Hand-over after my visit to the civil protection agency. They are about to tender for a tethered lifting drone: a multirotor powered from the ground that holds lamps, cameras or a radio relay over an incident all night. With neighbouring agencies on the same contract, expect 100 a year.

**Lift.** 50 kg of payload at 100 m, for twelve hours, in wind up to 10 m/s.

**Their ground station stays.** It gives 24 kW at 750 V DC. The tether has two power cores, an earth and one optical fibre, ends in a plug for an M20 panel inlet and weighs 4 kg at full height. If it snags, the reel lets go at 1,370 N.

**Their payload frames stay too.** They have four M6 holes, 200 mm across by 252 mm fore and aft. The largest payload is 400 mm wide, 360 mm long and 400 mm high.

**Size.** It starts from a 4 m circle. It travels in a van space 1.25 m square and 1.2 m high. Four people carry it, so 70 kg at most without payload and tether. Two people make it ready in 15 minutes without tools.

**Safety.** If ground power fails, it needs at least three minutes of loaded hover to come down. One failed motor must not drop it. There must be a stop on the aircraft that makes it dead for handling, and the ground stop must not make it fall.

**Use.** Outdoors, drizzle included. Landings at up to 1 m/s on level ground.

The tender scores repair by the agency's own workshop: damaged parts must be replaceable with ordinary tools, and wearing parts must be standard.

It is a premium product; reliability counts before price, but tooling has to suit the volume.

Our shop mills, turns, cuts and bends sheet, welds, prints and assembles. Suppliers cover castings, mouldings, forming, composites, circuit boards, rubber, foam and finishing.

---

**What has to be lifted**

Payload and tether are 54 kg. I budget 51 kg for the aircraft, which makes 105 kg at take-off. A metal frame and its cables could bring it nearer 63 kg, so I size the motors for 117 kg, or 1,150 N. Wind and control need a reserve on top, so I want about 2,000 N for seconds.

The other load cases are a 1 m/s landing and a 1,370 N pull from a snagged tether.

**Eight rotors on four arms**

Four large single rotors would be simplest, but one dead motor drops the aircraft.

Six single rotors in the 4 m circle, with 215 mm between discs, can be 1,190 mm across. Their disc area is 6.7 m², against 5.1 m² for four stacked pairs of 1,270 mm. After the loss from stacking, hover power is about equal. But six arms mean six hinges, latches and harnesses, and a dead motor leaves its arm without lift.

I choose four arms with an upper and a lower rotor each, turning opposite ways. The wheelbase is 2,100 mm, neighbouring motors stand 1,485 mm apart, and the blade tips sweep 3.37 m.

Each pair must hover at 1,150 / 4 = 287 N. I estimate 1,600 rpm, with 9.9 N m on the upper motor and 8.9 on the lower. The motors are rated at 10 N m and peak at 20. Full thrust is 500 N a pair at 2,100 rpm, for 17 and 15 N m. At 55 rpm/V even a pack drained to 48 V gives 2,640 rpm unloaded, so direct drive works and there is no gearbox to service. A 6002 bearing takes thrust both ways, and a 6902 floats on a wave washer.

**Arms that lift shuts**

The arms fold down at 483 mm from the centre. The hinge pin lies 38 mm under the tube axis, so lift presses the joint faces together. With the hinge on top, the latch 75 mm away would carry 500 N × 0.567 m / 0.075 m = 3.8 kN in flight.

As built, lift puts no load on the latch; on the ground it holds the arm's weight, about 6 kg or 33 N m. Its hook pulls 1.2 kN, which gives 90 N m. A 7 g landing asks for 230 N m, so the faces can then part for an instant, with about 3.1 kN in the hook. It is an over-centre lever with an eccentric catch for setting, and a sprung plunger blocks the shut lever. The 10 mm pin sees about 4.3 kN at full thrust, 27 MPa in double shear.

The arm tubes are 50 × 1.5 mm in 7075. Just outside the root block, 500 N × 0.836 m over 2,690 mm³ gives 155 MPa. Carbon would save about 1 kg over all eight tubes, but here screws bear in the wall and clamps squeeze it, and aluminium takes both without inserts.

Each root block stands between two 3 mm decks, 68 mm apart. Net of the arm's weight, the moment there is 400 N m, or 5.6 kN in each deck. Two 6 mm dowels per deck take it at 100 MPa. Their holes are reamed in decks and blocks singly, in one jig with bushed plates 68 mm apart, so each piece can be replaced alone; reamed together, they would stay a set. Bushes within 0.01 mm of the reamer let a pair's spacing differ by 0.02 mm between deck and block, and the deck's holes are 0.05 mm wider than the dowels.

**Payload, tether and legs**

The payload's 252 mm hole spacing sets the spacing of two cross bars, and so of the legs. The bars are 7075, 12 mm wide and 32 mm deep over the payload. Their undersides stand 476 mm above the floor. Four M6 hand screws hold the payload frame from below, since plain ones would need a key. They have 32 mm grips, and a nylon patch on the thread keeps them from working loose. The patch wears with use, so a screw that turns in without drag must be replaced. They are 20 mm long, so a frame 8 mm thick leaves 12 mm in the bar.

The tether hangs from a keel 230 mm behind the centre, clear of the payload. A snag bends the 20 × 12 mm keel at the rear bar: 1,370 N × 98 mm / 480 mm³ = 280 MPa.

The legs are 35 × 1.2 mm tubes splayed 20 degrees. At 7 g each takes 1.9 kN and gives about 12 mm. That stores 11 J, while each leg's share of the aircraft stopping from 1 m/s is 14 J, so the foam and the frame's own give have to take the rest. The stress at the bar clamp is then about 330 MPa. Foam sleeves 80 mm across touch first, 18 mm before the metal tees. Coming down on one skid sends all 56 J there. With only 3 mm of foam its two legs would take nearly all of that, at 330 × √(28 / 11) = 530 MPa, and bend, as the tube yields near 480. A foam that bears 60 kPa squeezed by a quarter and 130 by half takes an estimated 26 J in 14 mm, at 4.4 kN; the legs then take 30 J at 390 MPa and stay straight.

**Power that does not let go**

Two bought 12 kW converters turn 750 V into 60 V. Two 14-cell, 16 Ah packs rest behind ideal diodes and take over when the converters' voltage falls. Hover takes about 14.5 kW, so the tether alone supports at most about 1.4 times the weight; the packs add the rest of full thrust.

Converters, switches and inlet are bought sealed to IP65, because the bay is open for cooling air and spray would get into plain ones. In hover each converter sheds 7.25 kW × (1 / 0.96 − 1) = 0.3 kW; four fans at 30 m³/h each carry that off in air 8 K warmer. A switch passes 121 A and, at an assumed 1 mΩ, has 15 W to lose, which its case does at about 35 K over the air.

The button on the bay's back opens both contactors. The ground stop cuts only the 750 V, and the aircraft lands on its packs. Stopping the motors from the ground is a separate guarded command.

Each motor has its own 100 A fuse, plug and 10 mm² pair. Each arm's leads run in one sleeve through the tube. A loose coil in the root tube gives the length that folding takes, and rounded acetal liners guard the joint.

**How it is made at 100 a year**

Blocks, clamps and fold halves are milled, because a hundred sets don't pay for dies. Inside corners suit a 10 mm cutter. Motor bases, bells and shafts are turned, with the seats that must run true cut in one chucking. Decks and tray are laser-cut; tubes are sawn and drilled in jigs.

The bay and cages are 2 mm phenolic laminate, routed, with tabs that locate the panels. The canopy is vacuum-formed ASA with 3 degrees of draft.

Only the tip covers are moulded, in glass-filled nylon. Both flanks are alike, so one tool makes 800 a year. They have a 1.6 mm wall and 1.5 degrees of draft.

Blades, stators, magnet rings, controllers, converters, packs, bearings and plungers are bought.

**Building and mending it**

The centre frame goes together first, then the legs, bars and bay. The arms are built on the bench and pinned on. To change one, the workshop takes off the canopy, pulls two power plugs and the throttle leads, frees the harness and draws the hinge pin. Tip covers come off sideways with the motors in place. A pack slides out after one plug and two straps.

**Check against the brief**

- 50 kg for twelve hours: to be tested. The upper motors hover at 9.9 of 10 N m, which is my thinnest margin. The tether's weight behind the centre brings the rear ones to 10.0, with nothing left for wind, so the aircraft must come out lighter than 63 kg or get motors with a higher rating.
- 10 m/s wind: to be tested; full thrust is 1.7 times the weight at 117 kg.
- 24 kW supply: met in hover, with an estimated 14.5 / 0.96 = 15.1 kW drawn. At full output the converters would draw 25 kW, so their limit must be set lower. The M20 inlet has two power contacts, earth and fibre; whether its keying and contacts match their plug has to be asked of the agency.
- 4 m circle: met, 3.37 m.
- Van space: met, about 1.1 m square and 1.01 m high when folded.
- 70 kg: met at the 51 kg budget and at the 63 kg estimate; to be weighed.
- Payload frame and room: met, with 476 mm of height, 568 mm of width between the legs and 420 mm of length.
- Snagged tether: missed. The keel holds a straight-down pull, at 280 MPa where 7075 yields near 480, but a slanting one overloads the M8 eye, which may take only about 100 kg at 45 degrees, and the aircraft cannot fly against that pull.
- Three minutes without ground power: met by calculation. 1.66 kWh, four fifths used, at 14.5 kW is 5.5 minutes.
- One failed motor: to be tested. Its partner runs near peak torque on the way down; how long its windings bear that has to be worked out first.
- Stops: missed on the aircraft. The button leaves the motors' bus dead, but packs, converters and avionics stay live until they are unplugged. The ground stop is met, since it leaves the packs on.
- 1 m/s landing: to be drop-tested, on one skid too, where the legs should stay straight at an estimated 390 MPa. Even a level one loads the arm latches past their setting, so the strength of hook, lever and pins at 3.1 kN must be worked out before the drop.
- Drizzle: to be tested, along with the heat in the sealed units. Windings are varnished, controllers potted, converters, switches and inlet sealed, and the canopy has a gasket, but the bay is open for cooling air and the switches' terminals in it are bare. The packs, their plugs and sockets and the stop button get wet too, and are not yet specified as sealed.
- 15 minutes without tools: time to be tested. Neither unfolding nor the payload's hand screws need a tool, but whether the agency's frames leave room for the 32 mm grips has to be tried. Safe lowering of the arms is missed: it must be done by hand, and one let fall loads its pin with an estimated 28 kN.
- Workshop repair: met in part. Bearings and screws are standard, and most parts unscrew. Decks and root blocks can be replaced singly. But root tubes, controller collars, stators and skid fittings are bonded and go with the parts they sit in. Unless the agency, still to be asked, takes such sets as spares, these joints must be screwed. Foam sleeves, fold liners and fold buffers wear too and are made to drawing: missed, until standard ones are found.
- Price: not costed.

**What comes next**

The model below has none of these yet; all four hold up its release.

1. Let the stop button also cut the avionics and, by a contactor at the inlet, the 750 V. Its third contact has to be worked out, and how the avionics start again and stay on when the motors are stopped from the ground.
2. Make the tether's eye, and a coupling on the aircraft's side of their plug, part well below 650 N, where a pull so far behind the centre takes the rear motors to full thrust, and work out how the tether falls safely.
3. Add a damper to each fold, sized to let a dropped arm sink slowly. Its force and its mounts beside latch and buffer have to be worked out.
4. Buy the packs, their plugs and sockets and the stop button sealed against spray as well, and put sealing boots over the switches' terminals.

design.py (build123d, millimetres) builds the pieces and their assembly, and ends with product, the parts list, where each made piece names the folder of its shop programs. Its other words: bodies: what moves as one, the first standing still; joins: how the copies of a body hold; joints: a tree, each at 0 in the pose drawn; stops: copies that meet at the end of a range; cables: drawn only; order: each copy with the way it comes from, and how far; show: about six seconds of the product at work; carries: the load of its use; yearly: how many are made in a year; spec: the ratings, loads, sizes and flows of such a product; drives: what moves each axis; tools: tool points with their payload; balances: it walks, flies, swims or balances; tolerances: datums, sizes and fits that matter, by piece. Part 1 of 4:

FILE: design.py
"""Tethered heavy-lift multirotor: four folding arms, eight coaxial rotors, 50 kg of payload."""

import math
from collections import namedtuple

from build123d import *


Bore = namedtuple("Bore", "at along d depth kind through")
PITCH = {3: 0.5, 4: 0.7, 5: 0.8, 6: 1.0, 8: 1.25, 10: 1.5, 14: 1.0}  # M14 is a fine thread
CLEAR = {3: 3.4, 4: 4.5, 5: 5.5, 6: 6.6, 8: 9.0, 10: 10.5}
UP, DOWN, OUT, IN, LEFT, RIGHT = (0, 0, 1), (0, 0, -1), (1, 0, 0), (-1, 0, 0), (0, 1, 0), (0, -1, 0)
BOTH = (1, -1)


def drilled(at, along, d, depth, through=True):
    return Bore(at, along, d, depth, "drill", through)


def reamed(at, along, d, depth, through=True):
    return Bore(at, along, d, depth, "ream", through)


def tapped(at, along, size, depth, through=False):
    return Bore(at, along, size, depth, "tap", through)


def polar(radius, degrees):
    return radius * math.cos(math.radians(degrees)), radius * math.sin(math.radians(degrees))


# Layout
WHEELBASE = 2100
ARM_Z = 905
ARM_ANGLES = (-45, 45, 135, 225)  # front right, rear right, rear left, front left
TIP_R = WHEELBASE / 2
FOLD_R = 483
LEG_X, LEG_Y, SPLAY = 160, 126, 20
ARM_D, ARM_WALL = 50, 1.5
CLAMP_PLAY, GLUE_PLAY = 0.2, 0.3  # drawn tube is up to 0.15 over its size (EN 754-7)
ARM_BORE = ARM_D + CLAMP_PLAY
LEAD_IN = 0.5
RELIEF = (7.7, 3)  # diameter and width of the undercut behind an M10 thread
CORNER_R = 5.5  # inside corners left by a 10 mm cutter
SLIT, SLIT_SAW = 2, 63  # clamp slits and the saw whose arc ends them
KEEL_W = 18  # width over the ears of a clamp
PANEL_T, TAB_L, TAB_PLAY, RELIEF_D = 2, 30, 0.2, 2.2  # laminate panels and their tabs

# Centre frame, heights from the arm axis
DECK_T, DECK_GAP = 3, 68
DECK_IN, DECK_OUT = DECK_GAP / 2, DECK_GAP / 2 + DECK_T
LOWER_DECK, UPPER_DECK = (203, 130, 26), (195, 127, 18)  # half width, half flat, corner radius
FLANGE_T, FLANGE_W, FLANGE_BOLT, ROOT_WINDOW, ROOT_WEB = 10, 72, 31, 52, 2.5  # root block
FLANGE_RS = (140, FLANGE_BOLT + LEG_Y * math.sqrt(2))  # one bolt of the outer flange stands over each leg
ROOT_BORE, ROOT_TUBE_R = ARM_D + GLUE_PLAY, FLANGE_RS[0] - FLANGE_T / 2
DOWEL_D, DOWEL_L, DOWEL_Y = 6, 12, 21  # two in each face of a root block take the push and pull of the decks
POST_D, POST_AT, POST_THREAD = 8, (62, 170), 11
WEB_AT, WEB_L, WEB_TABS = 183, 170, (-45, 45)
GROMMET_HOLE, WAY_D, GROMMET_WALL, GROMMET_LIP = 32, 16, 2, 2
HARNESS_D, HARNESS_R = 19, 100  # the sleeved leads of one arm, and where they rise through the upper deck
POWER_WAY, BATTERY_WAY, FEED_WAY, DATA_WAY, AERIAL_WAY = (22, -144), (88, -136), (0, -70), (0, 150), (146, 62)
HATCH = (122, 76)  # to the fuses, under the avionics board
GASKET_T, GASKET_W, GASKET_NIP = 6, 7, 1  # free sizes; the gap between deck and canopy squeezes it by a third

# Canopy
CANOPY = (205, 131, 28)  # half width, half flat and corner radius at the rim
CANOPY_RIM, CANOPY_SHOULDER, CANOPY_DRAFT, CANOPY_WALL, CANOPY_EDGE = -33, 47, 3, 1.8, 7
ROOF = [(0, 50), (26, 50), (48, 50), (58, 53), (68, 59), (80, 59), (104, 54), (128, 47), (141, 41), (152, 38), (162, 40), (172, 37), (186, 21), (201, 0)]  # across, rise
CANOPY_TOP = 103  # the two ridges are flat on top, to lie on while the rim is notched
ARM_NOTCH_D = 56
LUG_X, LUG_SIDE, LUG_L, LUG_SCREWS = 102, 12, 38, (17, 30)

# Satellite antenna
MAST_X, MAST_D, MAST_L, MAST_EAR = 237, 18, 92, 38  # the canopy lifts off past the antenna
MAST_BORE, MAST_END_D, MAST_END, MAST_FLAT, MAST_RUN_OUT = 9, 14, 12, 6, 2  # the bore passes a 4-pole JST GH plug; a flat on each end points the compass ahead
PUCK_D, PUCK_H = 62, 18

# Power bus and avionics
BUS_W, BUS_END, BUS_T, BUS_HEAD, BUS_STUD, BUS_SCREW = 30, 60, 4, (68, 24), (POWER_WAY[0], -72), (9, 52)
BUS_ROWS, FUSE_X, FUSE, FUSE_PITCH, FUSE_T = (27, 9), 7.5, (41, 12), 30, 1  # MIDI fuse, ISO 8820-5
FUSE_POST, CARRIER, CARRIER_T, CARRIER_RIM, PILLAR_L, PILLAR_THREAD = FUSE_X + FUSE_PITCH, (92, 74), 3, 2, 25, 11.5
SOCKET_X, SOCKET_L, SOCKET_W, SOCKET_H, SOCKET_SCREW, SOCKET_EAR_T, PLUG_H, PIN_X = 96, 22, 11, 16, 15, 3, 16, 5.5  # XT90
# hole, width, thickness, reach; the barrel, its bore and length
POWER_LUG, BRANCH_LUG, EARTH_LUG = (8.4, 16, 2.4, 31, 10.6, 8.2, 15), (5.3, 10, 1.5, 21, 7, 4.5, 10), (4.3, 8, 1.6, 14, 4.2, 2.6, 7)
BOARD, BOARD_T, BOARD_SCREW, BOARD_LIFT, BOARD_ROW = (140, 104), 1.6, (64, 46), 8, 45
BOARD_FEEDS, BOARD_LINES, BOARD_PILOTS = ([(s * x, -BOARD_ROW) for s in BOTH] for x in (13, 30, 46))
BOARD_RADIO, BOARD_FIBRE = (-44, BOARD_ROW), (20, BOARD_ROW)
ARM_SIGNS = ((1, -1), (1, 1), (-1, 1), (-1, -1))
BOARD_THROTTLES = [(sx * 62, sy * y) for sx, sy in ARM_SIGNS for y in (30, 14)]
PILOT, PILOT_Y, PILOT_SCREW, DAMPER_D, DAMPER_WAIST, DAMPER_H = (76, 50, 20), -108, (44, 19), 12, 8, 12
BOX, BOX_SCREW = (70, 44, 20), 41
BOX_PLACES = {"radio": (-142, 0, 90), "receiver": (142, 0, 90), "fibre": (0, 112, 0)}

# Arm fold, from the joint face on the arm axis
FOLD_L, FOLD_D, FOLD_FLATS, FOLD_LAND, FOLD_WEB, FOLD_WAY = 76, 56, 59, 10, 14, 40
FOLD_SCREWS, FOLD_PINCH = (26, 52), (68, -34)
LINER_BORE, LINER_LIP, LINER_MOUTH, LINER_SET_BACK = 30, 2, 4, 0.5
TUBE_END = FOLD_WEB + LINER_LIP
GRIP_X, GRIP_T = 80, 8  # the harness is held here and in the arm tube's mouth, and slides in the root tube only
HINGE_Z, HINGE_D, FORK_W, FORK_R, TONGUE_W, TONGUE_R, HINGE_L = -38, 10, 50, 11, 26, 10, 32
BUSH_D, BUSH_L, BUSH_FLANGE, BUSH_WALL = 12, 9, 18, 1
FORK_GAP, FORK_ROOF, TONGUE_FOOT = TONGUE_W + 2 * BUSH_WALL + 0.2, -23.5, HINGE_Z - TONGUE_R
HEEL_Z, BUFFER, BUFFER_T, BUFFER_STEP = -70, (26, 16), 5, -52  # the folded arm's tongue lies flat on a buffer, 15 to 31 under the pin
BUFFER_BACK = TONGUE_R + BUFFER_T
LOCK, LOCK_DROP, LOCK_BACK = (10, 10, 6, 7), 18, 3  # a plunger's thread, its length, the pin and its travel; its place from the hinge, where the folded tongue's hole comes to lie
PAD_Z, KEEL_Z, EAR_Z = 29.5, -31, -41
LATCH_W, LATCH_GAP, LATCH_PIN, CRANK_PIN, CATCH_D, CATCH_THROW = 24, 14, 6, 5, 10, 0.8
LATCH_AT, CRANK, CRANK_R, CATCH_AT, CATCH_TOP = (62, 44), (10, 2), 5.5, (-38, 37), 53  # shut, the line of pull lies 1.2 mm past the pivot
LEVER_W, LEVER_NECK, LEVER_FORK, LEVER_END = 28, 13.4, 5.4, (-56, 60)
SAFETY, SAFETY_AT, SAFETY_LUG = (8, 5, 5, 5), (38, 56.6), 7  # a plunger that springs in over the lever's neck only when the latch is shut
GUARD_TOP, LATCH_SAW = SAFETY_AT[1] + SAFETY_LUG, 100
HOOK_T, HOOK_PLAY = 5, 0.5
HOOK_DROP = 65  # with the lever up, the hook falls so far before it lies on the catch
LATCH_OPEN = math.degrees(math.atan2(CRANK[1], CRANK[0]) + math.asin((LATCH_AT[1] - PAD_Z - CRANK_R) / math.hypot(*CRANK)))

# Arm tip, from the rotor axis on the arm axis
BLOCK_L, BLOCK_D, SEAT_Z, RAIL_W = 64, 56, 46, 10
BLOCK_EAR, BLOCK_PINCH, BLOCK_LAND, RAIL_END, RAIL_STEP = 42, (22, 36), 33, 26, 30
LOOP_X, LOOP_Z, RAIL_LANE = 38, 43, 8.5  # the leads leave the tube's mouth, turn in the cover's nose and come back between the rails
COLLAR_XS, COLLAR_T, COLLAR_W, COLLAR_Z, COLLAR_SCREW = (-150, -84), 8, 68, 28, 29.5
COLLAR_BORE = ARM_D + GLUE_PLAY
ESC_X, ESC, FINS, FIN_TOP = sum(COLLAR_XS) / 2, (86, 48, 20), (76, 40), 63
PHASE_PLUG, PHASE_NOSE, PHASE_X = (16, 30, 13), 8, -44
COVER_NOSE, COVER_R, COVER_TOP_R, COVER_H, COVER_WALL, COVER_EDGE, COVER_DRAFT = 9, 66, 55, 52, 1.6, 12, 1.5
COVER_TAIL, COVER_W, COVER_WAIST_D, COVER_NECK, COVER_BORE = -208, 80, 88, -215, ARM_D + 0.4
COVER_BELT, COVER_SCREW_Z, COVER_SEAT, COVER_WELL, COVER_FLOOR = (2, 5, 9), 36, 52, 7, 2  # the belt's rise, and the half widths of its crown and foot

# Motor, heights from the arm axis
MOTOR_D, RING_Z, RING_H, RING_BORE = 122, 74, 35, 118
STATOR_D, STATOR_BORE, STATOR_Z, STATOR_H, SLOTS, POLES, AIR_GAP, COIL_END = 111, 66, 78, 22, 36, 42, 0.6, 4.5
FOOT_D, FOOT_PCD, FOOT_T, SPIGOT_D, SPIGOT_H = 64, 50, 8, 38, 2
SPIGOT_SEAT = (SPIGOT_D + 0.05, SPIGOT_H + 0.5)
DISH_Z, DISH_RIM, DISH_TOP, BASE_TOP, BASE_WAY, STATOR_SEAT_D = 62, 68, 71, 101, 22, 70
BEARING, BEARING_Z = (15, 32, 9), 88  # 6002, held both ways: it takes the thrust, upright or inverted
TAIL, TAIL_Z, TAIL_SEAT, WAVE_H = (15, 28, 7), 53, 28.01, 1  # 6902, floating on a wave washer
CLIP_Z, CLIP_T, CLIP_GROOVE, CLIP_GROOVE_W = BEARING_Z + BEARING[2], 1.2, 33.7, 1.3  # DIN 472
BELL_Z, BELL_TOP, BELL_PCD, BELL_PILOT, BELL_PILOT_H = CLIP_Z, 114, 32, 22, 3
BELL_BOSS_Z, BELL_WEB_Z, BELL_RIM_Z, BELL_BOSS_D, BELL_NOSE_D = 103, 107, 110.5, 42, 20
SKIRT_Z, SKIRT_D, SKIRT_BORE, RING_PIN, RING_PIN_Z = 101, RING_BORE + 0.06, 113, (3, 6), 105  # the magnet ring is pressed on the skirt; two pins take its torque
BASE_POCKET = (11, 28)  # width, and half the angle between its ends
SHAFT_D, SHAFT_END_D, SHAFT_HEAD, SHAFT_STEP, SHAFT_TOP, SHAFT_HOLLOW, SHAFT_FILLET = 15.005, 11.98, (19, 3), 115.5, 132, (10, 40), 0.8  # journal k5
KEY, KEY_Z, KEY_DEPTH = (4, 10), 107, 2.5  # DIN 6885
BASE_VENTS, BELL_VENTS = (6, 38, 56, 5), (6, 22, 55, 6)  # count, inner and outer radius, spoke; a key reaches the foot screws through the bell

# Propeller, 50 x 24 inch
PROP_R, PIVOT_R, BLADE_Z, BLADE_BOLT = 635, 42, 137, 10
ROOT_T, ROOT_W, ROOT_R, ROOT_L, ROOT_FLARE = 10, 34, 16.4, 38, (20, 23)
WASHER_D, WASHER_T, YOKE_T, CAP_T, HUB_D = 24, 1, 6, 5, 44
YOKE_TOP, CAP_Z = BLADE_Z - ROOT_T / 2 - WASHER_T, BLADE_Z + ROOT_T / 2 + WASHER_T
CHORD_Z = -3.5
# radius, leading edge, trailing edge, thickness, thickness of the trailing edge, camber, pitch angle, rise; the arch lets the blade's own pull relieve its neck of the lift
BLADE = [(70, 17, -17, 8.6, 4, 3.6, 0, 0), (80, 22, -22, 8.6, 3.6, 3.6, 0, 0), (96, 27, -37, 9, 2.4, 4.2, 9, 1.5), (120, 31, -57, 9.5, 1.4, 5, 17, 5),
         (150, 35, -66, 9.5, 1, 5.4, 20, 8), (200, 36, -65, 9, 1, 5, 20, 9.5), (300, 33, -57, 7.6, 1, 4, 16, 10), (400, 30, -49, 6.4, 1, 3, 13, 9),
         (500, 25, -40, 5.2, 1, 2.2, 11, 6), (570, 19, -34, 4.2, 1, 1.6, 10, 2), (610, 8, -31, 3.2, 1, 1, 9, -2), (PROP_R, -11, -30, 1.8, 1, 0.4, 9, -6)]
# share of the chord from the trailing edge, of the camber, and of the thickness
AEROFOIL = [(0, 0, 0), (0.2, 0.52, 0.55), (0.45, 0.94, 0.95), (0.7, 0.95, 1), (0.88, 0.5, 0.88), (0.97, 0.12, 0.46)]
# Upper, then lower rotor of each arm: sense from above, azimuth, and each blade's swing from straight
ROTOR_POSE = [(-1, 44, 0, 0), (1, 47, -5, 4), (1, -38, 1, -2), (-1, -37, 2, -2), (-1, 54, -4, 3), (1, 57, 2, -2), (1, -18, 0, 0), (-1, -20, 0, -1)]
BLADE_STOWED = 87
# The foam holder that is clipped on a folded arm, 380 from the rotors; in flight it lies under the battery's straps
HOLDER_L, HOLDER_T, HOLDER_MOUTH, HOLDER_WINDOW, HOLDER_SLOT, HOLDER_LEAN = 320, 15, 40, (120, 66, 76), 4, 12
HOLDER_SLOTS = [(15, -4), (-33, 12)]  # the inner edges of a rotor's two blades, across the arm and above their pivots

# Landing gear
LEG_D, LEG_WALL = 35, 1.2
LEG_BORE = LEG_D + CLAMP_PLAY
LEG_TOP = ARM_Z - DECK_OUT
SIN, COS = math.sin(math.radians(SPLAY)), math.cos(math.radians(SPLAY))
SKID_L, SLEEVE_D, SLEEVE_BORE, SKID_PLUG_D, SKID_PLUG_T = 890, 80, 34, 48, 3  # closed-cell foam that bears 60 kPa squeezed by a quarter, 130 by half
SKID_Z = SLEEVE_D / 2
LEG_REACH = (LEG_TOP - SKID_Z) / COS
SOCKET_D, SOCKET_FLOOR, SOCKET_END, SOCKET_HEAD, SOCKET_FLANGE = 42, 24, 68, (-36, 35, 44), 11
SOCKET_PINCH, SOCKET_EAR, SOCKET_BOLT = (-27, -60), 34, -42
SOCKET_SCREWS = [(-28, 16), (-28, -16), (27, 0)]
TEE_D, TEE_L, TEE_FLOOR, TEE_TOP, TEE_BOLT = 44, 44, 21, 58, 46  # the bolt passes over the sleeves
TEE_BORE = LEG_D + GLUE_PLAY
LEG_L = round(LEG_REACH - SOCKET_FLOOR - TEE_FLOOR)

# Tray and bay
TRAY_Z, TRAY_T, TRAY_WAIST, TRAY_END, TRAY_EAR = 510, 2, 178, (192, 197), (238, 78, 165)
BAR, BAR_T, BAR_END, BAR_SCREWS, PAYLOAD_X = 15, 12, 8, (-218, -150, 150, 218), 100
BAR_DEEP, BAR_BELLY, BAR_SLOT, BAR_SLOT_DROP = 32, (115, 232), (54, 16), 16.2  # deepest over the payload
BAR_Z, BAR_FOOT, BAR_SLOT_Z = TRAY_Z - TRAY_T - BAR / 2, BAR / 2 - BAR_DEEP, BAR / 2 - BAR_SLOT_DROP
CLAMP_D, CLAMP_H, CLAMP_REACH, CLAMP_W = 42, 18, 32, 21
CLAMP_BORE, CLAMP_GAP = LEG_D + 0.05, BAR_T + 0.4  # the open ring springs over the leg, and grips it before its ears close on the bar
CLAMP_S = (LEG_TOP - BAR_Z - CLAMP_REACH * SIN) / COS
BAR_BOLT_X = LEG_X + CLAMP_S * SIN - CLAMP_REACH * COS
KEEL, KEEL_PLAY, KEEL_DOG, EYE_Y = (20, 12), 0.2, 3, 230  # the keel runs through both bars, and the tether hangs behind the payload
INLET_Z, INLET_D, EARTH_AT, STOP_D, WHIP_X, WHIP_STUD, WHIP_L = 46, 20, (90, 151), 16, 100, 6.35, 125
BAY_W, BAY_H, BAY_Y, BAY_SIDE_X, BAY_SIDE_TABS = 264, 296, 195, 126, (-130, 0, 130)
BAY_MIDDLE, BAY_PORT_D, BAY_PORT, BAY_SLOT = 157, 40, (61, 83), (32, 9)
BAY_SLOTS = [(x, z) for x in (-BAY_PORT[0], BAY_PORT[0]) for z in (-26, 0, 26)] + [(0, z) for z in (-83, -56, 56, 83)]
RAIL, RAIL_T, RAIL_L, RAIL_FACE, RAIL_FACE_XS, RAIL_FOOT, RAIL_FOOT_XS = 25, 4, 246, 18, (-84, -42, 0, 42, 84), 15, (-100, 100)
STRAP_X, STRAP_W, STRAP_T = 52, 8, 0.6
CONVERTER, CONVERTER_X, CONVERTER_SCREW = (106, 232, 270), 57, (36, 95)
TERMINAL_Z = 200
SWITCH, SWITCH_AT, SWITCH_SCREW, SWITCH_POLE, SWITCH_BOSS = (100, 44, 120), (60, -142), 38, (12, 95), 3
JACK_Y, JACK_Z, JACK, JACK_SCREW = 92, 232, (32, 54, 58), 33  # battery socket, above the tray

# Battery cages: x out from the leg, z up along it
CAGE, CAGE_X, CAGE_S, CAGE_Y = (145, 243), 86.5, 200.5, 162
CAGE_SIDE_X, CAGE_SIDE_H, CAGE_FLOOR_Z, CAGE_POST = 68, 232, 104, (56, 109)
CAGE_SIDE_TABS, CAGE_FLOOR_TABS, CAGE_LONG_TABS = (-70, 70), (-30, 30), (-115, 0, 115)
CAGE_SADDLE_Z, CAGE_SADDLE_SCREW, CAGE_SADDLE_T, CAGE_SADDLE_BACK, CAGE_NIP = 90, 24, 12, 23.5, 0.3
BATTERY, PAD_T, PAD_L, BELT_Y, BELT_W, BELT_T, LEAD_Z = (90, 224, 163), 4, 180, 60, 25, 1.5, 30
BATTERY_X, BATTERY_Z = -CAGE_SIDE_X + PANEL_T / 2 + PAD_T, -CAGE_FLOOR_Z + PANEL_T / 2 + BELT_T

# Drilled, reamed and tapped holes, each from its mouth
DECK_BOLTS = [(r, y) for r in FLANGE_RS for y in (FLANGE_BOLT, -FLANGE_BOLT)]
DOWELS = [(FLANGE_RS[0], s * DOWEL_Y) for s in BOTH]
DOWEL_HOLES = [reamed((r, y, s * DECK_IN), (0, 0, -s), DOWEL_D - 0.03, DOWEL_L - DECK_T, False) for s in BOTH for r, y in DOWELS]
ROOT_BLOCK_HOLES = [drilled((r, y, DECK_IN), DOWN, CLEAR[5], DECK_GAP) for r, y in DECK_BOLTS] + DOWEL_HOLES + [tapped((FLANGE_RS[1], 0, DECK_IN), DOWN, 5, DECK_IN - ARM_D / 2 + 0.5, True)]
ROOT_TUBE_L, ARM_TUBE_L = FOLD_R - TUBE_END - ROOT_TUBE_R, TIP_R + BLOCK_L / 2 - FOLD_R - TUBE_END
ARM_TUBE_TIP = ARM_TUBE_L - BLOCK_L / 2
GRIP_XS = (GRIP_X, TUBE_END + ARM_TUBE_L - GRIP_T)
ROOT_TUBE_HOLES = [drilled((FLANGE_RS[1] - ROOT_TUBE_R, 0, ARM_D / 2), DOWN, 5.2, 4)] + [drilled((ROOT_TUBE_L + TUBE_END - x, ARM_D / 2, 0), RIGHT, 4.2, ARM_D) for x in FOLD_SCREWS]
ARM_TUBE_HOLES = [drilled((x - TUBE_END, ARM_D / 2, 0), RIGHT, 4.2, ARM_D) for x in FOLD_SCREWS] + [drilled((ARM_TUBE_TIP, -ARM_D / 2, 0), LEFT, 5.2, 4)]
ARM_TUBE_HOLES += [drilled((ARM_TUBE_TIP + x, 0, ARM_D / 2), DOWN, 4.1, 4) for x in COLLAR_XS]


def pinch_holes(x, z):
    """A clamp's screw along y: free in the near ear, tapped in the far one."""
    return [drilled((x, KEEL_W / 2, z), RIGHT, CLEAR[5], KEEL_W / 2, False), tapped((x, -SLIT / 2, z), RIGHT, 5, (KEEL_W - SLIT) / 2, True)]


def sleeve_holes(side):
    """Two short screws in each flank reach into the tube's wall, and leave its bore free for the leads."""
    dogs = [tapped((side * x, s * FOLD_FLATS / 2, 0), (0, -s, 0), 4, (FOLD_FLATS - ARM_D) / 2 + 0.5, True) for x in FOLD_SCREWS for s in BOTH]
    return dogs + pinch_holes(side * FOLD_PINCH[0], FOLD_PINCH[1])


LOCK_AT = (-LOCK_BACK, HINGE_Z - LOCK_DROP)
FOLD_ROOT_HOLES = sleeve_holes(-1) + [tapped((LOCK_AT[0], FORK_W / 2, LOCK_AT[1]), RIGHT, LOCK[0], (FORK_W - FORK_GAP) / 2, True), reamed((0, FORK_W / 2, HINGE_Z), RIGHT, HINGE_D + 0.03, FORK_W),
                                      drilled((CATCH_AT[0], LATCH_W / 2, CATCH_AT[1] - CATCH_THROW), RIGHT, 5.2, LATCH_W)]
FOLD_TIP_HOLES = sleeve_holes(1) + [drilled((LOCK_DROP, TONGUE_W / 2, HINGE_Z - LOCK_BACK), RIGHT, LOCK[2] + 0.4, TONGUE_W), tapped((SAFETY_AT[0], LATCH_W / 2, SAFETY_AT[1]), RIGHT, SAFETY[0], (LATCH_W - LATCH_GAP) / 2, True),
                                    reamed((0, TONGUE_W / 2, HINGE_Z), RIGHT, BUSH_D, TONGUE_W), reamed((LATCH_AT[0], LATCH_W / 2, LATCH_AT[1]), RIGHT, LATCH_PIN - 0.03, LATCH_W)]
CRANK_AT = (LATCH_AT[0] + CRANK[0], LATCH_AT[1] + CRANK[1])
LEVER_HOLES = [reamed((x, LEVER_NECK / 2, z), RIGHT, d, LEVER_NECK) for (x, z), d in ((LATCH_AT, LATCH_PIN + 0.03), (CRANK_AT, CRANK_PIN - 0.03))]
HOOK_HOLES = [drilled((*CRANK_AT, HOOK_T), DOWN, CRANK_PIN + 0.2, HOOK_T)]
CATCH_HOLES = [drilled((0, -CATCH_THROW, LATCH_GAP), DOWN, 5.2, LATCH_GAP), drilled((0, CATCH_D / 2, 2.5), RIGHT, 2.5, 4)]
FOOT_SCREWS = [polar(FOOT_PCD / 2, a) for a in range(45, 360, 90)]
BLOCK_HOLES = [tapped((x, y, s * SEAT_Z), (0, 0, -s), 5, 12) for s in BOTH for x, y in FOOT_SCREWS] + [tapped((0, -BLOCK_LAND, 0), LEFT, 5, BLOCK_LAND - ARM_D / 2 + 1, True)]
BLOCK_HOLES += [b for s in BOTH for b in (drilled((s * BLOCK_PINCH[0], BLOCK_PINCH[1], KEEL_W / 2), DOWN, CLEAR[5], KEEL_W / 2, False), tapped((s * BLOCK_PINCH[0], BLOCK_PINCH[1], -SLIT / 2), DOWN, 5, (KEEL_W - SLIT) / 2, True))]
RAIL_OUT = FOOT_SCREWS[0][1] + RAIL_W / 2
BLOCK_COVER_HOLES = [tapped((0, s * RAIL_OUT, z), (0, -s, 0), 3, RAIL_W, True) for s, z in ((a, b * COVER_SCREW_Z) for a in BOTH for b in BOTH)]
COLLAR_HOLES = [tapped((0, y * COLLAR_SCREW, s * COLLAR_Z), (0, 0, -s), 3, 7) for s in BOTH for y in BOTH] + [tapped((0, s * COLLAR_W / 2, 0), (0, -s, 0), 3, (COLLAR_W - ARM_D) / 2 + 0.5, True) for s in BOTH]
COLLAR_HOLES += [tapped((0, 0, COLLAR_Z), DOWN, 4, COLLAR_Z - ARM_D / 2 + 0.5, True)]
BASE_HOLES = [drilled((x, y, SEAT_Z + FOOT_T), DOWN, CLEAR[5], FOOT_T) for x, y in FOOT_SCREWS]
BASE_HOLES += [drilled((*polar(FOOT_PCD / 2, a + s * BASE_POCKET[1]), SEAT_Z + FOOT_T), DOWN, 10, FOOT_T) for a in range(45, 360, 90) for s in BOTH]
RING_PIN_HOLES = [reamed((0, s * SKIRT_D / 2, RING_PIN_Z), (0, -s, 0), RING_PIN[0] - 0.03, 3) for s in BOTH]
HUB_SCREWS = [polar(BELL_PCD / 2, a) for a in range(45, 360, 90)]
BELL_HOLES = [tapped((x, y, BELL_TOP), DOWN, 5, BELL_TOP - BELL_BOSS_Z, True) for x, y in HUB_SCREWS]
HUB_HOLES = [drilled((x, y, CAP_Z), DOWN, CLEAR[5], CAP_Z - BELL_TOP) for x, y in HUB_SCREWS] + [reamed((s * PIVOT_R, 0, YOKE_TOP), DOWN, BLADE_BOLT + 0.03, YOKE_T) for s in BOTH]
CAP_HOLES = [reamed((s * PIVOT_R, 0, CAP_T), DOWN, BLADE_BOLT + 0.03, CAP_T) for s in BOTH]
SHARED_BOLT = (FLANGE_RS[1] + FLANGE_BOLT) / math.sqrt(2) - LEG_X  # one deck bolt screws into the leg's socket
SOCKET_HOLES = pinch_holes(*SOCKET_PINCH) + [tapped((t * COS, y, -t * SIN), (-SIN, 0, -COS), 5, SOCKET_FLANGE, t < 0) for t, y in SOCKET_SCREWS] + [tapped((SHARED_BOLT * COS, 0, -SHARED_BOLT * SIN), (-SIN, 0, -COS), 5, 13)]
SOCKET_HOLES += [drilled((0, SOCKET_D / 2, SOCKET_BOLT), RIGHT, 4.2, SOCKET_D)]
TEE_HOLES = [drilled((0, SOCKET_D / 2, TEE_BOLT), RIGHT, 4.2, SOCKET_D), drilled((TEE_D / 2, 0, 0), IN, 4.2, TEE_D)]
LEG_HOLES = [drilled((0, LEG_D / 2, z + SOCKET_FLOOR), RIGHT, 4.2, LEG_D) for z in (SOCKET_BOLT, -CLAMP_S, TEE_BOLT - LEG_REACH)]
LEG_HOLES += [drilled((-LEG_D / 2, 0, s * CAGE_SADDLE_Z - CAGE_S + SOCKET_FLOOR), OUT, 4.2, 4) for s in BOTH]
SKID_HOLES = [drilled((LEG_D / 2, s * LEG_Y, 0), IN, 4.2, LEG_D) for s in BOTH]
CLAMP_HOLES = [drilled((-CLAMP_REACH, CLAMP_W / 2, 0), RIGHT, CLEAR[5], CLAMP_W), drilled((0, CLAMP_D / 2, 0), RIGHT, 4.2, CLAMP_D)]
BAR_HOLES = [drilled((s * BAR_BOLT_X, BAR_T / 2, 0), RIGHT, CLEAR[5], BAR_T) for s in BOTH] + [tapped((x, 0, BAR / 2), DOWN, 4, 10) for x in BAR_SCREWS]
BAR_HOLES += [tapped((0, 0, BAR / 2), DOWN, 5, BAR_SLOT_DROP - KEEL[1] / 2, True)] + [tapped((s * PAYLOAD_X, 0, BAR_FOOT), UP, 6, 21) for s in BOTH]  # payload face: four M6, 200 x 252
KEEL_HOLES = [drilled((0, -LEG_Y, 0), DOWN, 5.2, KEEL[1]), tapped((0, EYE_Y, 0), DOWN, 8, KEEL[1], True)]
RAIL_HOLES = [tapped((x, 0, RAIL_FACE), LEFT, 4, RAIL_T, True) for x in RAIL_FACE_XS] + [tapped((x, RAIL_FOOT, 0), UP, 4, RAIL_T, True) for x in RAIL_FOOT_XS]
POST_HOLES = [tapped((0, 0, 0), UP, 4, POST_THREAD), tapped((0, 0, DECK_GAP), DOWN, 4, POST_THREAD)]
CAGE_POST_HOLES = [tapped((0, s * CAGE_Y, 0), (0, -s, 0), 4, POST_THREAD) for s in BOTH]
CAGE_SADDLE_HOLES = [tapped((LEG_D / 2 - CAGE_NIP, s * CAGE_SADDLE_SCREW, 0), IN, 4, 9) for s in BOTH] + [tapped((-CAGE_SADDLE_BACK, 0, 0), OUT, 4, CAGE_SADDLE_BACK - LEG_D / 2 + 0.5, True)]
LEAN = math.radians(CANOPY_DRAFT)
LUG_Y = CANOPY[0] - CANOPY_WALL - (LUG_SIDE / 2 - DECK_IN - CANOPY_RIM) * math.tan(LEAN)
LUG_HOLES = [tapped((0, 0, 0), (0, -math.cos(LEAN), -math.sin(LEAN)), 4, 10)] + [tapped((0, -y, -LUG_SIDE / 2), UP, 4, LUG_SIDE, True) for y in LUG_SCREWS]
BOARD_SCREWS = [(a * BOARD_SCREW[0], b * BOARD_SCREW[1]) for a in BOTH for b in BOTH]
PILOT_SCREWS = [(a * PILOT_SCREW[0], PILOT_Y + b * PILOT_SCREW[1]) for a in BOTH for b in BOTH]
BOX_SCREWS = [(x + s * polar(BOX_SCREW, turn)[0], y + s * polar(BOX_SCREW, turn)[1]) for x, y, turn in BOX_PLACES.values() for s in BOTH]
BRANCHES = [(sx, sy * y) for sx, sy in ARM_SIGNS for y in BUS_ROWS]  # the side and the row of each motor
SOCKET_FLANGE_SCREWS = [(side * SOCKET_X + s * SOCKET_SCREW, y) for side, y in BRANCHES for s in BOTH]
DECK_HOLES = [reamed((*tuple(Vector(p).rotate(Axis.Z, a))[:2], DECK_T), DOWN, DOWEL_D + 0.05, DECK_T) for a in ARM_ANGLES for p in DOWELS]
UPPER_DECK_HOLES = DECK_HOLES + [tapped((x, y, DECK_T), DOWN, 3, DECK_T, True) for x, y in BOARD_SCREWS + PILOT_SCREWS + BOX_SCREWS + SOCKET_FLANGE_SCREWS]
POSTS = [(a * x, b * y) for x, y in (POST_AT, POST_AT[::-1]) for a in BOTH for b in BOTH]
BUS_SCREWS = [(a * BUS_SCREW[0], b * BUS_SCREW[1]) for a in BOTH for b in BOTH]
BRANCH_STUDS, FUSE_POSTS = ([(side * x, y) for side, y in BRANCHES] for x in (FUSE_X, FUSE_POST))
SUPPLY_STUDS, POWER_WAYS, BATTERY_WAYS, SWITCH_PLACES = ([(s * x, y) for s in BOTH] for x, y in (BUS_STUD, POWER_WAY, BATTERY_WAY, SWITCH_AT))


# Features that several pieces share

def rod(at, along, d, length, mode=Mode.ADD):
    with Locations(Plane(at, z_dir=along)):
        Cylinder(d / 2, length, align=(Align.CENTER, Align.CENTER, Align.MIN), mode=mode)


def cut_holes(bores):
    """Threads stand at their major diameter; a blind one has its tapping hole three pitches deeper."""
    for b in bores:
        rod(b.at, b.along, b.d, b.depth, Mode.SUBTRACT)
        if b.kind == "tap" and not b.through:
            rod(b.at, b.along, b.d - PITCH[b.d], b.depth + 3 * PITCH[b.d], Mode.SUBTRACT)
        if b.kind == "ream" and not b.through:
            pilot, deep = round(b.d - 0.2, 1), b.depth + 1.5
            rod(b.at, b.along, pilot, deep, Mode.SUBTRACT)
            with Locations(Plane(b.at, z_dir=b.along).offset(deep)):
                Cone(pilot / 2, 0, 0.3 * pilot, align=(Align.CENTER, Align.CENTER, Align.MIN), mode=Mode.SUBTRACT)


def seat(at, along, d, depth):
    """A bore with a lead-in at its mouth."""
    rod(at, along, d, depth, Mode.SUBTRACT)
    with Locations(Plane(at, z_dir=along)):
        Cone(d / 2 + LEAD_IN, d / 2, LEAD_IN, align=(Align.CENTER, Align.CENTER, Align.MIN), mode=Mode.SUBTRACT)


def spin(profile, mode=Mode.ADD):
    """Revolves (radius, height) corners about z."""
    with BuildSketch(Plane.XZ, mode=Mode.PRIVATE) as half:
        Polygon(*profile, align=None)
    revolve(half.sketch, Axis.Z, mode=mode)


def slab(x, y, z, mode=Mode.ADD):
    """A block between two limits on each axis."""
    with Locations((sum(x) / 2, sum(y) / 2, sum(z) / 2)):
        Box(abs(x[1] - x[0]), abs(y[1] - y[0]), abs(z[1] - z[0]), mode=mode)


def circles(d, points, mode=Mode.SUBTRACT):
    with Locations(*points):
        Circle(d / 2, mode=mode)


def slots(length, width, points, turn=0):
    with Locations(*points):
        SlotOverall(length, width, rotation=turn, mode=Mode.SUBTRACT)


def windows(width, height, radius, points):
    with Locations(*points):
        RectangleRounded(width, height, radius, mode=Mode.SUBTRACT)


def tab_slots(points, turn=0):
    slots(TAB_L + PANEL_T + 3 * TAB_PLAY, PANEL_T + TAB_PLAY, points, turn)


def tabs(points, depth, turn=0):
    """Tabs centred on a panel's edge, relieved at their roots for the cutter."""
    with Locations(*[Pos(*p) * Rot(0, 0, turn) for p in points]):
        Rectangle(TAB_L, 2 * depth)
        with GridLocations(TAB_L + RELIEF_D, 0, 2, 1):
            Circle(RELIEF_D / 2, mode=Mode.SUBTRACT)


def outline(corners):
    """A closed outline from (x, y) or (x, y, radius) corners."""
    with BuildSketch(mode=Mode.PRIVATE) as face:
        Polygon(*[c[:2] for c in corners], align=None)
        for x, y, radius in (c for c in corners if len(c) > 2):
            fillet(face.vertices().sort_by_distance((x, y, 0))[0], radius)
    one = face.sketch.face()
    return one if one.normal_at().Z > 0 else -one


def octagon(half, flat, radius):
    quarter = [(half, flat), (flat, half)]
    return outline([(*tuple(Vector(p).rotate(Axis.Z, a))[:2], radius) for a in range(0, 360, 90) for p in quarter])


def ribbed_ring(d, ribs, lands=None):
    """A disc with ribs (width, reach along y), blended into it, and with a land (width over both, height) on each flank."""
    with BuildSketch(mode=Mode.PRIVATE) as ring:
        if lands:
            (x, y), (u, v) = (size / 2 for size in lands), polar(d / 2, 30)
            with BuildLine():
                for s in BOTH:
                    Polyline((s * u, -s * v), (s * x, -s * y), (s * x, s * y), (s * u, s * v))
                    ThreePointArc((s * u, s * v), (0, s * d / 2), (-s * u, s * v))
            make_face()
        else:
            Circle(d / 2)
        for width, reach in ribs:
            with Locations((0, reach / 2)):
                Rectangle(width, abs(reach))
        fillet([v for v in ring.vertices() for width, reach in ribs if abs(abs(v.X) - width / 2) < 1e-3 and 1e-3 < v.Y / reach < 0.999], CORNER_R)
    return ring.sketch


def saw_slit(start, end):
    """The cut of a slitting saw whose centre runs from start to end in the xz plane."""
    with BuildSketch(Plane.XZ, mode=Mode.PRIVATE) as kerf:
        SlotCenterPoint((Vector(start) + Vector(end)) / 2, end, SLIT_SAW)
    extrude(kerf.sketch, SLIT / 2, both=True, mode=Mode.SUBTRACT)


def vents(count, inner, outer, spoke):
    """Windows between even spokes; one is centred on x."""
    with BuildSketch(mode=Mode.PRIVATE) as ring:
        Circle(outer)
        Circle(inner, mode=Mode.SUBTRACT)
        with PolarLocations(outer, count, 180 / count):
            Rectangle(2 * outer, spoke, mode=Mode.SUBTRACT)
        fillet(ring.vertices(), 4.5)
    return ring.sketch


def on_arms(points):
    return [tuple(Vector(p).rotate(Axis.Z, a))[:2] for a in ARM_ANGLES for p in points]


def mirrored(points):
    return sorted({(a * x, b * y) for x, y in points for a in BOTH for b in BOTH})


# Centre frame

def deck_openings():
    circles(CLEAR[5], on_arms(DECK_BOLTS))
    circles(CLEAR[4], POSTS)
    circles(WAY_D, [DATA_WAY, AERIAL_WAY])
    tab_slots(mirrored([(WEB_TABS[1], WEB_AT)]))
    tab_slots(mirrored([(WEB_AT, WEB_TABS[1])]), 90)


def make_lower_deck():
    with BuildPart() as deck:
        with BuildSketch():
            add(octagon(*LOWER_DECK))
            with Locations((MAST_X - MAST_EAR, 0)):
                SlotCenterToCenter(2 * MAST_EAR, MAST_EAR)
            deck_openings()
            circles(MAST_END_D + 0.2, [(MAST_X, 0)])
            with Locations((MAST_X, -MAST_FLAT - 0.1)):
                Rectangle(MAST_END_D, 2, align=(Align.CENTER, Align.MAX))
            circles(CLEAR[4], mirrored([(LUG_X, LUG_Y - y) for y in LUG_SCREWS]))
            circles(CLEAR[5], mirrored([(LEG_X + t, LEG_Y + y) for t, y in SOCKET_SCREWS]))
            circles(GROMMET_HOLE, POWER_WAYS)
            windows(84, 80, 14, [(0, 94)])
            windows(84, 64, 14, [(0, -86)])
            windows(108, 84, 14, mirrored([(108, 0)]))
            circles(40, [(0, 0)])
        extrude(amount=DECK_T)
        cut_holes(DECK_HOLES)
    return deck.part


def make_upper_deck():
    with BuildPart() as deck:
        with BuildSketch():
            add(octagon(*UPPER_DECK))
            deck_openings()
            circles(GROMMET_HOLE, on_arms([(HARNESS_R, 0)]))
            circles(WAY_D, [FEED_WAY])
            circles(CLEAR[4], BUS_SCREWS)
            slots(SOCKET_L - 1, SOCKET_W - 1, [(side * SOCKET_X, y) for side, y in BRANCHES])
            windows(*HATCH, 8, [(0, 0)])
            windows(BOX[1] - 8, BOX[0] - 12, 8, [BOX_PLACES[name][:2] for name in ("radio", "receiver")])
            windows(BOX[0] - 12, BOX[1] - 8, 8, [BOX_PLACES["fibre"][:2]])
        extrude(amount=DECK_T)
        cut_holes(UPPER_DECK_HOLES)
    return deck.part


def make_side_web():
    with BuildPart() as web:
        with BuildSketch():
            Rectangle(WEB_L, DECK_GAP - TAB_PLAY)
            tabs(mirrored([(WEB_TABS[1], (DECK_GAP - TAB_PLAY) / 2)]), DECK_T - TAB_PLAY)
            slots(60, 26, [(-38, 0), (38, 0)])
        extrude(amount=PANEL_T)
    return web.part


def make_deck_post():
    with BuildPart() as post:
        rod((0, 0, 0), UP, POST_D, DECK_GAP)
        cut_holes(POST_HOLES)
    return post.part


def make_root_block():
    """Two flanges bonded round the tube, and two webs that hand the arm's moment to the decks as push and pull."""
    inner, outer = FLANGE_RS
    middle, span = (inner + outer) / 2, outer - inner - FLANGE_T
    with BuildPart() as block:
        with BuildSketch():
            with Locations((middle, 0)):
                RectangleRounded(span + 2 * FLANGE_T, FLANGE_W, 2)
            windows(span, ROOT_WINDOW, CORNER_R, [(middle, s * (ROOT_WINDOW + ROOT_WEB)) for s in (-1, 0, 1)])
        extrude(amount=DECK_IN, both=True)
        seat((outer + FLANGE_T / 2, 0, 0), IN, ROOT_BORE, span + 2 * FLANGE_T)
        cut_holes(ROOT_BLOCK_HOLES)
    return block.part


def make_canopy_lug():
    with BuildPart() as lug:
        with BuildSketch(Plane.YZ):
            lean = LUG_SIDE / 2 * math.tan(LEAN)
            Polygon((-LUG_L, -LUG_SIDE / 2), (lean, -LUG_SIDE / 2), (-lean, LUG_SIDE / 2), (-LUG_L, LUG_SIDE / 2), align=None)
        extrude(amount=LUG_SIDE / 2, both=True)
        cut_holes(LUG_HOLES)
    return lug.part


def canopy_plan(z, inset):
    inset += (z - CANOPY_RIM) * math.tan(LEAN)
    return Pos(0, 0, z) * octagon(CANOPY[0] - inset, CANOPY[1] - inset * math.tan(math.pi / 8), CANOPY[2] - inset)


def canopy_body(inset, bottom=CANOPY_RIM):
    """The canopy as a solid: a drafted octagonal skirt under a roof whose ridges and grooves fade towards nose and tail."""
    half, top = ROOF[-1][0], CANOPY_SHOULDER + 80
    with BuildPart(mode=Mode.PRIVATE) as body:
        for y in range(-216, 217, 24):
            rise = 1 - (y / half) ** 2
            width = 1 - 0.3 * (y / half) ** 4
            crest = [(x * width, CANOPY_SHOULDER + h * max(rise, 0) + 20 * min(rise, 0)) for x, h in ROOF]
            slopes = [0] + [(c[1] - a[1]) / (c[0] - a[0]) for a, c in zip(crest, crest[2:] + crest[-1:])]
            crest = [(x, z - inset * math.hypot(1, slope, 2 * h * y / half ** 2)) for (x, z), slope, (_, h) in zip(crest, slopes, ROOF)]
            crest += [(crest[-1][0] + (230 - crest[-1][0]) * k / 3, crest[-1][1] - 3 * k) for k in (1, 2, 3)]
            crest = [(-x, z) for x, z in crest[:0:-1]] + crest
            with BuildSketch(Plane.XZ.offset(-y)):
                with BuildLine():
                    add(Edge.make_spline([Vector(p) for p in crest], parameters=list(range(len(crest)))))
                    Polyline(crest[-1], (crest[-1][0], bottom - 5), (crest[0][0], bottom - 5), crest[0])
                make_face()
        loft()
        loft([canopy_plan(bottom, inset), canopy_plan(top, inset)], ruled=True, mode=Mode.INTERSECT)
        roof = body.faces().sort_by(Axis.Z)[-1]
        fillet(roof.edges(), CANOPY_EDGE - inset)
        split(bisect_by=Plane.XY.offset(CANOPY_TOP - inset), keep=Keep.BOTTOM)
    return body.part


CANOPY_SCREWS = [Pos(x, 0, LUG_SIDE / 2 - DECK_IN) * Rot(0, 0, turn) * Pos(0, LUG_Y, 0) for turn in (0, 180) for x in (LUG_X, -LUG_X)]
CANOPY_HOLES = [drilled(tuple((at * Pos(0, 3, 3 * math.tan(LEAN))).position), tuple((at * Pos(LUG_HOLES[0].along)).position - at.position), CLEAR[4], 4) for at in CANOPY_SCREWS]


def make_canopy():
    with BuildPart() as canopy:
        add(canopy_body(0))
        add(canopy_body(CANOPY_WALL, CANOPY_RIM - 1), mode=Mode.SUBTRACT)
        for angle in ARM_ANGLES:
            with BuildSketch(Rot(0, 0, angle) * Plane.YZ.offset(LOWER_DECK[0]).location):
                with Locations((0, -ARM_NOTCH_D / 2)):
                    SlotCenterToCenter(ARM_NOTCH_D, ARM_NOTCH_D, rotation=90)
            extrude(amount=ARM_NOTCH_D, mode=Mode.SUBTRACT)
        cut_holes(CANOPY_HOLES)
    return canopy.part


def make_canopy_gasket():
    with BuildPart() as gasket:
        with BuildSketch():
            add(Pos(0, 0, -DECK_IN) * canopy_plan(DECK_IN, CANOPY_WALL - GASKET_NIP))
            add(Pos(0, 0, -DECK_IN) * canopy_plan(DECK_IN, CANOPY_WALL - GASKET_NIP + GASKET_W), mode=Mode.SUBTRACT)
        extrude(amount=GASKET_T)
    return gasket.part


def stud_profile(shoulder, end):
    """An M10 stud from its end to its relief at the shoulder."""
    (d, width), way = RELIEF, math.copysign(1, end - shoulder)
    return [(4, end), (5, end - way), (5, shoulder + way * width), (d / 2, shoulder + way * width), (d / 2, shoulder)]


def mast_end(shoulder, way):
    """One end of the mast, from its tip to its shoulder: threaded below, plain above."""
    end = shoulder + way * MAST_END
    return [(MAST_END_D / 2 - LEAD_IN, end), (MAST_END_D / 2, end - way * LEAD_IN), (MAST_END_D / 2, shoulder), (MAST_D / 2, shoulder)]


def make_antenna_mast():
    with BuildPart() as mast:
        spin([(MAST_BORE / 2, -MAST_END), *mast_end(0, -1), *mast_end(MAST_L, 1)[::-1], (MAST_BORE / 2, MAST_L + MAST_END)])
        for end in ((-MAST_END, 0), (MAST_L, MAST_L + MAST_END)):
            slab((-MAST_D, MAST_D), (-MAST_D, -MAST_FLAT), end, Mode.SUBTRACT)
    return mast.part


# Power bus and avionics board

def bus_outline(rim=0, wings=()):
    """A strip along y, with a head for the supply studs at its front."""
    strip, head, front, back = BUS_W / 2 + rim, BUS_HEAD[0] / 2 + rim, BUS_STUD[1] - BUS_HEAD[1] / 2 - rim, BUS_STUD[1] + BUS_HEAD[1] / 2 + rim
    half = [(head, front, 5), (head, back, 5), (strip, back, 3), *wings, (strip, BUS_END + rim, 5)]
    add(outline(half + [(-x, y, r) for x, y, r in half[::-1]]))
    circles(CLEAR[4], BUS_SCREWS)


def make_bus_plate():
    """Its clinch studs stand on the outer face; the plus plate lies on top, the minus plate underneath."""
    with BuildPart() as plate:
        with BuildSketch():
            bus_outline()
            circles(5, BRANCH_STUDS)
            circles(8, SUPPLY_STUDS)
        extrude(amount=BUS_T)
    return plate.part


def bus_sheet(post_hole):
    (x, y), strip = (size / 2 for size in CARRIER), BUS_W / 2 + CARRIER_RIM
    with BuildPart() as sheet:
        with BuildSketch():
            bus_outline(CARRIER_RIM, [(strip, -y, 3), (x, -y, 5), (x, y, 5), (strip, y, 3)])
            circles(post_hole, FUSE_POSTS)
        extrude(amount=CARRIER_T)
    return sheet.part


def make_fuse_carrier():
    return bus_sheet(CLEAR[5])


def make_bus_insulator():
    """The heads of the fuse posts lie sunk in its holes."""
    return bus_sheet(10.5)


def make_avionics_board():
    with BuildPart() as board:
        with BuildSketch():
            RectangleRounded(*BOARD, 5)
            circles(3.2, BOARD_SCREWS)
        extrude(amount=BOARD_T)
    return board.part


# Arms

def make_root_tube():
    with BuildPart() as tube:
        rod((0, 0, 0), OUT, ARM_D, ROOT_TUBE_L)
        rod((0, 0, 0), OUT, ARM_D - 2 * ARM_WALL, ROOT_TUBE_L, Mode.SUBTRACT)
        cut_holes(ROOT_TUBE_HOLES)
    return tube.part


def make_arm_tube():
    with BuildPart() as tube:
        rod((0, 0, 0), OUT, ARM_D, ARM_TUBE_L)
        rod((0, 0, 0), OUT, ARM_D - 2 * ARM_WALL, ARM_TUBE_L, Mode.SUBTRACT)
        cut_holes(ARM_TUBE_HOLES)
    return tube.part


FOLD_SLIT = ((FOLD_L + SLIT_SAW, 2 - ARM_D / 2 - SLIT_SAW / 2), (44, 2 - ARM_D / 2 - SLIT_SAW / 2))

def fold_sleeve(side, hinge_w, hinge_r, heel, top):
    """One half of the fold, lying towards side: a slit sleeve with a hinge lug under its face and the latch's lugs on top."""
    ear, crown, foot, high = FOLD_PINCH[0] - 8, HINGE_Z + hinge_r, min(corner[1] for corner in heel), max(corner[1] for corner in top)
    eye = [(0, crown), (-hinge_r, crown, hinge_r - 4), *heel]
    keel = [(HINGE_L, KEEL_Z, CORNER_R), (ear, KEEL_Z, CORNER_R), (ear, EAR_Z, 3), (FOLD_L, EAR_Z, 3)]
    extrude(Plane.YZ * ribbed_ring(FOLD_D, [(LATCH_W, high), (KEEL_W, EAR_Z)], (FOLD_FLATS, FOLD_LAND)), side * FOLD_L)
    extrude(Plane.YZ * ribbed_ring(FOLD_D, [(hinge_w, foot)], (FOLD_FLATS, FOLD_LAND)), side * HINGE_L)
    slab((0, -side * hinge_r), (-hinge_w / 2, hinge_w / 2), (foot, crown))
    extrude(Plane.XZ * outline([(side * x, *rest) for x, *rest in eye + keel + top]), FOLD_D, both=True, mode=Mode.INTERSECT)
    seat((side * FOLD_L, 0, 0), (-side, 0, 0), ARM_BORE, FOLD_L - FOLD_WEB)
    seat((0, 0, 0), (side, 0, 0), FOLD_WAY, FOLD_WEB)
    slab((0, side * FOLD_L), (-LATCH_GAP / 2, LATCH_GAP / 2), (PAD_Z, high), Mode.SUBTRACT)
    saw_slit(*[(side * x, z) for x, z in FOLD_SLIT])


def make_fold_root():
    with BuildPart() as root:
        x = -CATCH_AT[0]
        heel = [(-FORK_R, LOCK_AT[1], 10), (-LOCK_BACK, LOCK_AT[1] - 10, 6), (FORK_R, HEEL_Z, 10), (BUFFER_BACK + 6, HEEL_Z, 3), (HINGE_L, TONGUE_FOOT, 10)]
        fold_sleeve(-1, FORK_W, FORK_R, heel, [(FOLD_L, PAD_Z), (x + 14, PAD_Z, CORNER_R), (x + 6, CATCH_TOP, 3), (x - 6, CATCH_TOP, 3), (x - 14, PAD_Z, CORNER_R), (0, PAD_Z)])
        for roof, back in ((FORK_ROOF, FORK_R), (BUFFER_STEP, BUFFER_BACK)):  # the fork, and the buffer's seat in its back wall
            with BuildSketch(Plane.YZ):
                with Locations((0, roof - FOLD_D / 2)):
                    RectangleRounded(FORK_GAP, FOLD_D, 5.2)
            extrude(amount=back, both=True, mode=Mode.SUBTRACT)
        cut_holes(FOLD_ROOT_HOLES)
    return root.part


def make_fold_tip():
    with BuildPart() as tip:
        (x, z), guard = LATCH_AT, SAFETY_AT[0] - SAFETY_LUG
        lugs = [(x + 6, PAD_Z, CORNER_R), (x + 6, z + 6, 5.9), (guard + 2 * SAFETY_LUG - 2, GUARD_TOP, 5), (guard, GUARD_TOP, 5), (guard, GUARD_TOP - 12, 5), (x - 16, PAD_Z, CORNER_R)]
        fold_sleeve(1, TONGUE_W, TONGUE_R, [(-TONGUE_R, TONGUE_FOOT, TONGUE_R), (HINGE_L, TONGUE_FOOT, 1)], [(FOLD_L, PAD_Z), *lugs, (0, PAD_Z)])
        cut_holes(FOLD_TIP_HOLES)
    return tip.part


def make_fold_buffer():
    with BuildPart() as buffer:
        with BuildSketch():
            RectangleRounded(*BUFFER, 5)
        extrude(amount=BUFFER_T)
    return buffer.part


LINER_OUTSIDE = [(FOLD_WAY / 2 - 0.35, LINER_SET_BACK), (FOLD_WAY / 2 - 0.05, LINER_SET_BACK + 0.3), (FOLD_WAY / 2 - 0.05, FOLD_WEB), (ARM_D / 2 - 0.1, FOLD_WEB), (ARM_D / 2 - 0.1, TUBE_END)]


def make_fold_liner():
    """It lines the cable way of each half, with both mouths rounded; the tube's end shuts its lip in."""
    with BuildPart() as liner:
        spin([(LINER_BORE / 2, LINER_SET_BACK), *LINER_OUTSIDE, (LINER_BORE / 2, TUBE_END)])
        fillet(liner.edges().filter_by(GeomType.CIRCLE).group_by(SortBy.RADIUS)[0], LINER_MOUTH)
    return liner.part


def make_harness_grip():
    """A rubber bung that is opened at its slit, laid round the harness and bonded in the arm tube."""
    with BuildPart() as grip:
        with BuildSketch():
            Circle(ARM_D / 2 - ARM_WALL - 0.05)
            circles(HARNESS_D, [(0, 0)])
            Rectangle(ARM_D, 3, align=(Align.MIN, Align.CENTER), mode=Mode.SUBTRACT)
        extrude(amount=GRIP_T)
    return grip.part


def make_latch_lever():
    (x, z), (end, top) = LATCH_AT, LEVER_END
    with BuildPart() as lever:
        with BuildSketch(Plane.XZ):
            add(outline([(end, top, 1.5), (end, top - 4, 1.5), (CATCH_AT[0] - 8, CATCH_TOP), (CATCH_AT[0] + 8, CATCH_TOP), (x - 26, z + 4.5, 12), (x - 6, z - 5.5, 6), (x + 2, z - 5.5), (CRANK_AT[0], CRANK_AT[1] - CRANK_R), (CRANK_AT[0], CRANK_AT[1] + CRANK_R)]))
            circles(2 * CRANK_R, [CRANK_AT], Mode.ADD)
        extrude(amount=LEVER_W / 2, both=True)
        with BuildSketch(Plane.XY.offset(PAD_Z)):
            half = [(end - 1, LEVER_W / 2 + 1), (x - 50, LEVER_W / 2 + 1), (x - 40, LEVER_NECK / 2, 8), (x + 20, LEVER_NECK / 2)]
            add(outline(half + [(a, -b, *r) for a, b, *r in half[::-1]]))
            slots(80, LEVER_FORK, [(x + 6, 0)])
        extrude(amount=top, mode=Mode.INTERSECT)
        cut_holes(LEVER_HOLES)
    return lever.part


def make_latch_hook():
    """The bill stands square to the pull, and the shut lever lies just over it."""
    (x, z), (eye, level), r = CATCH_AT, CRANK_AT, CATCH_D / 2
    lean, top, tip = math.atan2(LATCH_AT[1] - z, LATCH_AT[0] - x), CATCH_TOP - HOOK_PLAY, PAD_Z + 1
    bill = lambda height: (x - r / math.cos(lean) + (z - height) * math.tan(lean), height)
    with BuildPart() as hook:
        with BuildSketch():
            add(outline([(eye, level + 3.5), (eye - 24, level + 1), (x + 36, z + 9, 20), (x + 8, top, 10), (x - 14, top, 8), (x - 14, tip, 3), (*bill(tip), 1),
                         (*bill(z + r), r - 0.1), (x + r + 3, z + r, 3), (x + r + 13, z + 1.5, 6), (eye - 24, level - 5.5), (eye, level - 3.5)]))
            circles(2 * CRANK_R - 1, [CRANK_AT], Mode.ADD)
        extrude(amount=HOOK_T)
        cut_holes(HOOK_HOLES)
    return hook.part


def make_latch_catch():
    """An eccentric roller. With the latch open, a pin in its cross hole turns it and its bolt clamps it between the lugs; it is right when 20 N lift the shut lever, at 1.2 kN in the hook."""
    with BuildPart() as catch:
        rod((0, 0, 0), UP, CATCH_D, LATCH_GAP)
        cut_holes(CATCH_HOLES)
    return catch.part


def make_tip_block():
    inner, outer, corners = RAIL_OUT - RAIL_W, RAIL_OUT, []
    for side, reach in ((1, BLOCK_EAR), (-1, BLOCK_LAND)):  # the clamp's ears on one side, the locating screw's land on the other
        quarter = [(reach, KEEL_W / 2), (BLOCK_D / 2, KEEL_W / 2, CORNER_R), (outer, 20, CORNER_R), (outer, SEAT_Z), (inner, SEAT_Z), (inner, BLOCK_D / 2, CORNER_R)]
        corners += [(side * y, -side * z, *r) for y, z, *r in quarter[::-1]] + [(side * y, side * z, *r) for y, z, *r in quarter]
    with BuildPart() as block:
        extrude(Plane.YZ * outline(corners), BLOCK_L / 2, both=True)
        for a, b in mirrored([(1, 1)]):
            slab((a * RAIL_END, a * BLOCK_L), (-BLOCK_D, BLOCK_D), (b * RAIL_STEP, b * BLOCK_D), Mode.SUBTRACT)
        for s in BOTH:
            seat((s * BLOCK_L / 2, 0, 0), (-s, 0, 0), ARM_BORE, BLOCK_L / 2)
            rod((0, 0, s * SEAT_Z), (0, 0, -s), *SPIGOT_SEAT, Mode.SUBTRACT)
        slab((-BLOCK_L, BLOCK_L), (0, BLOCK_EAR), (-SLIT / 2, SLIT / 2), Mode.SUBTRACT)
        cut_holes(BLOCK_HOLES + BLOCK_COVER_HOLES)
    return block.part


def make_controller_collar():
    with BuildPart() as collar:
        with BuildSketch(Plane.YZ):
            RectangleRounded(COLLAR_W, 2 * COLLAR_Z, 1)
        extrude(amount=COLLAR_T / 2, both=True)
        seat((COLLAR_T / 2, 0, 0), IN, COLLAR_BORE, COLLAR_T)
        cut_holes(COLLAR_HOLES)
    return collar.part
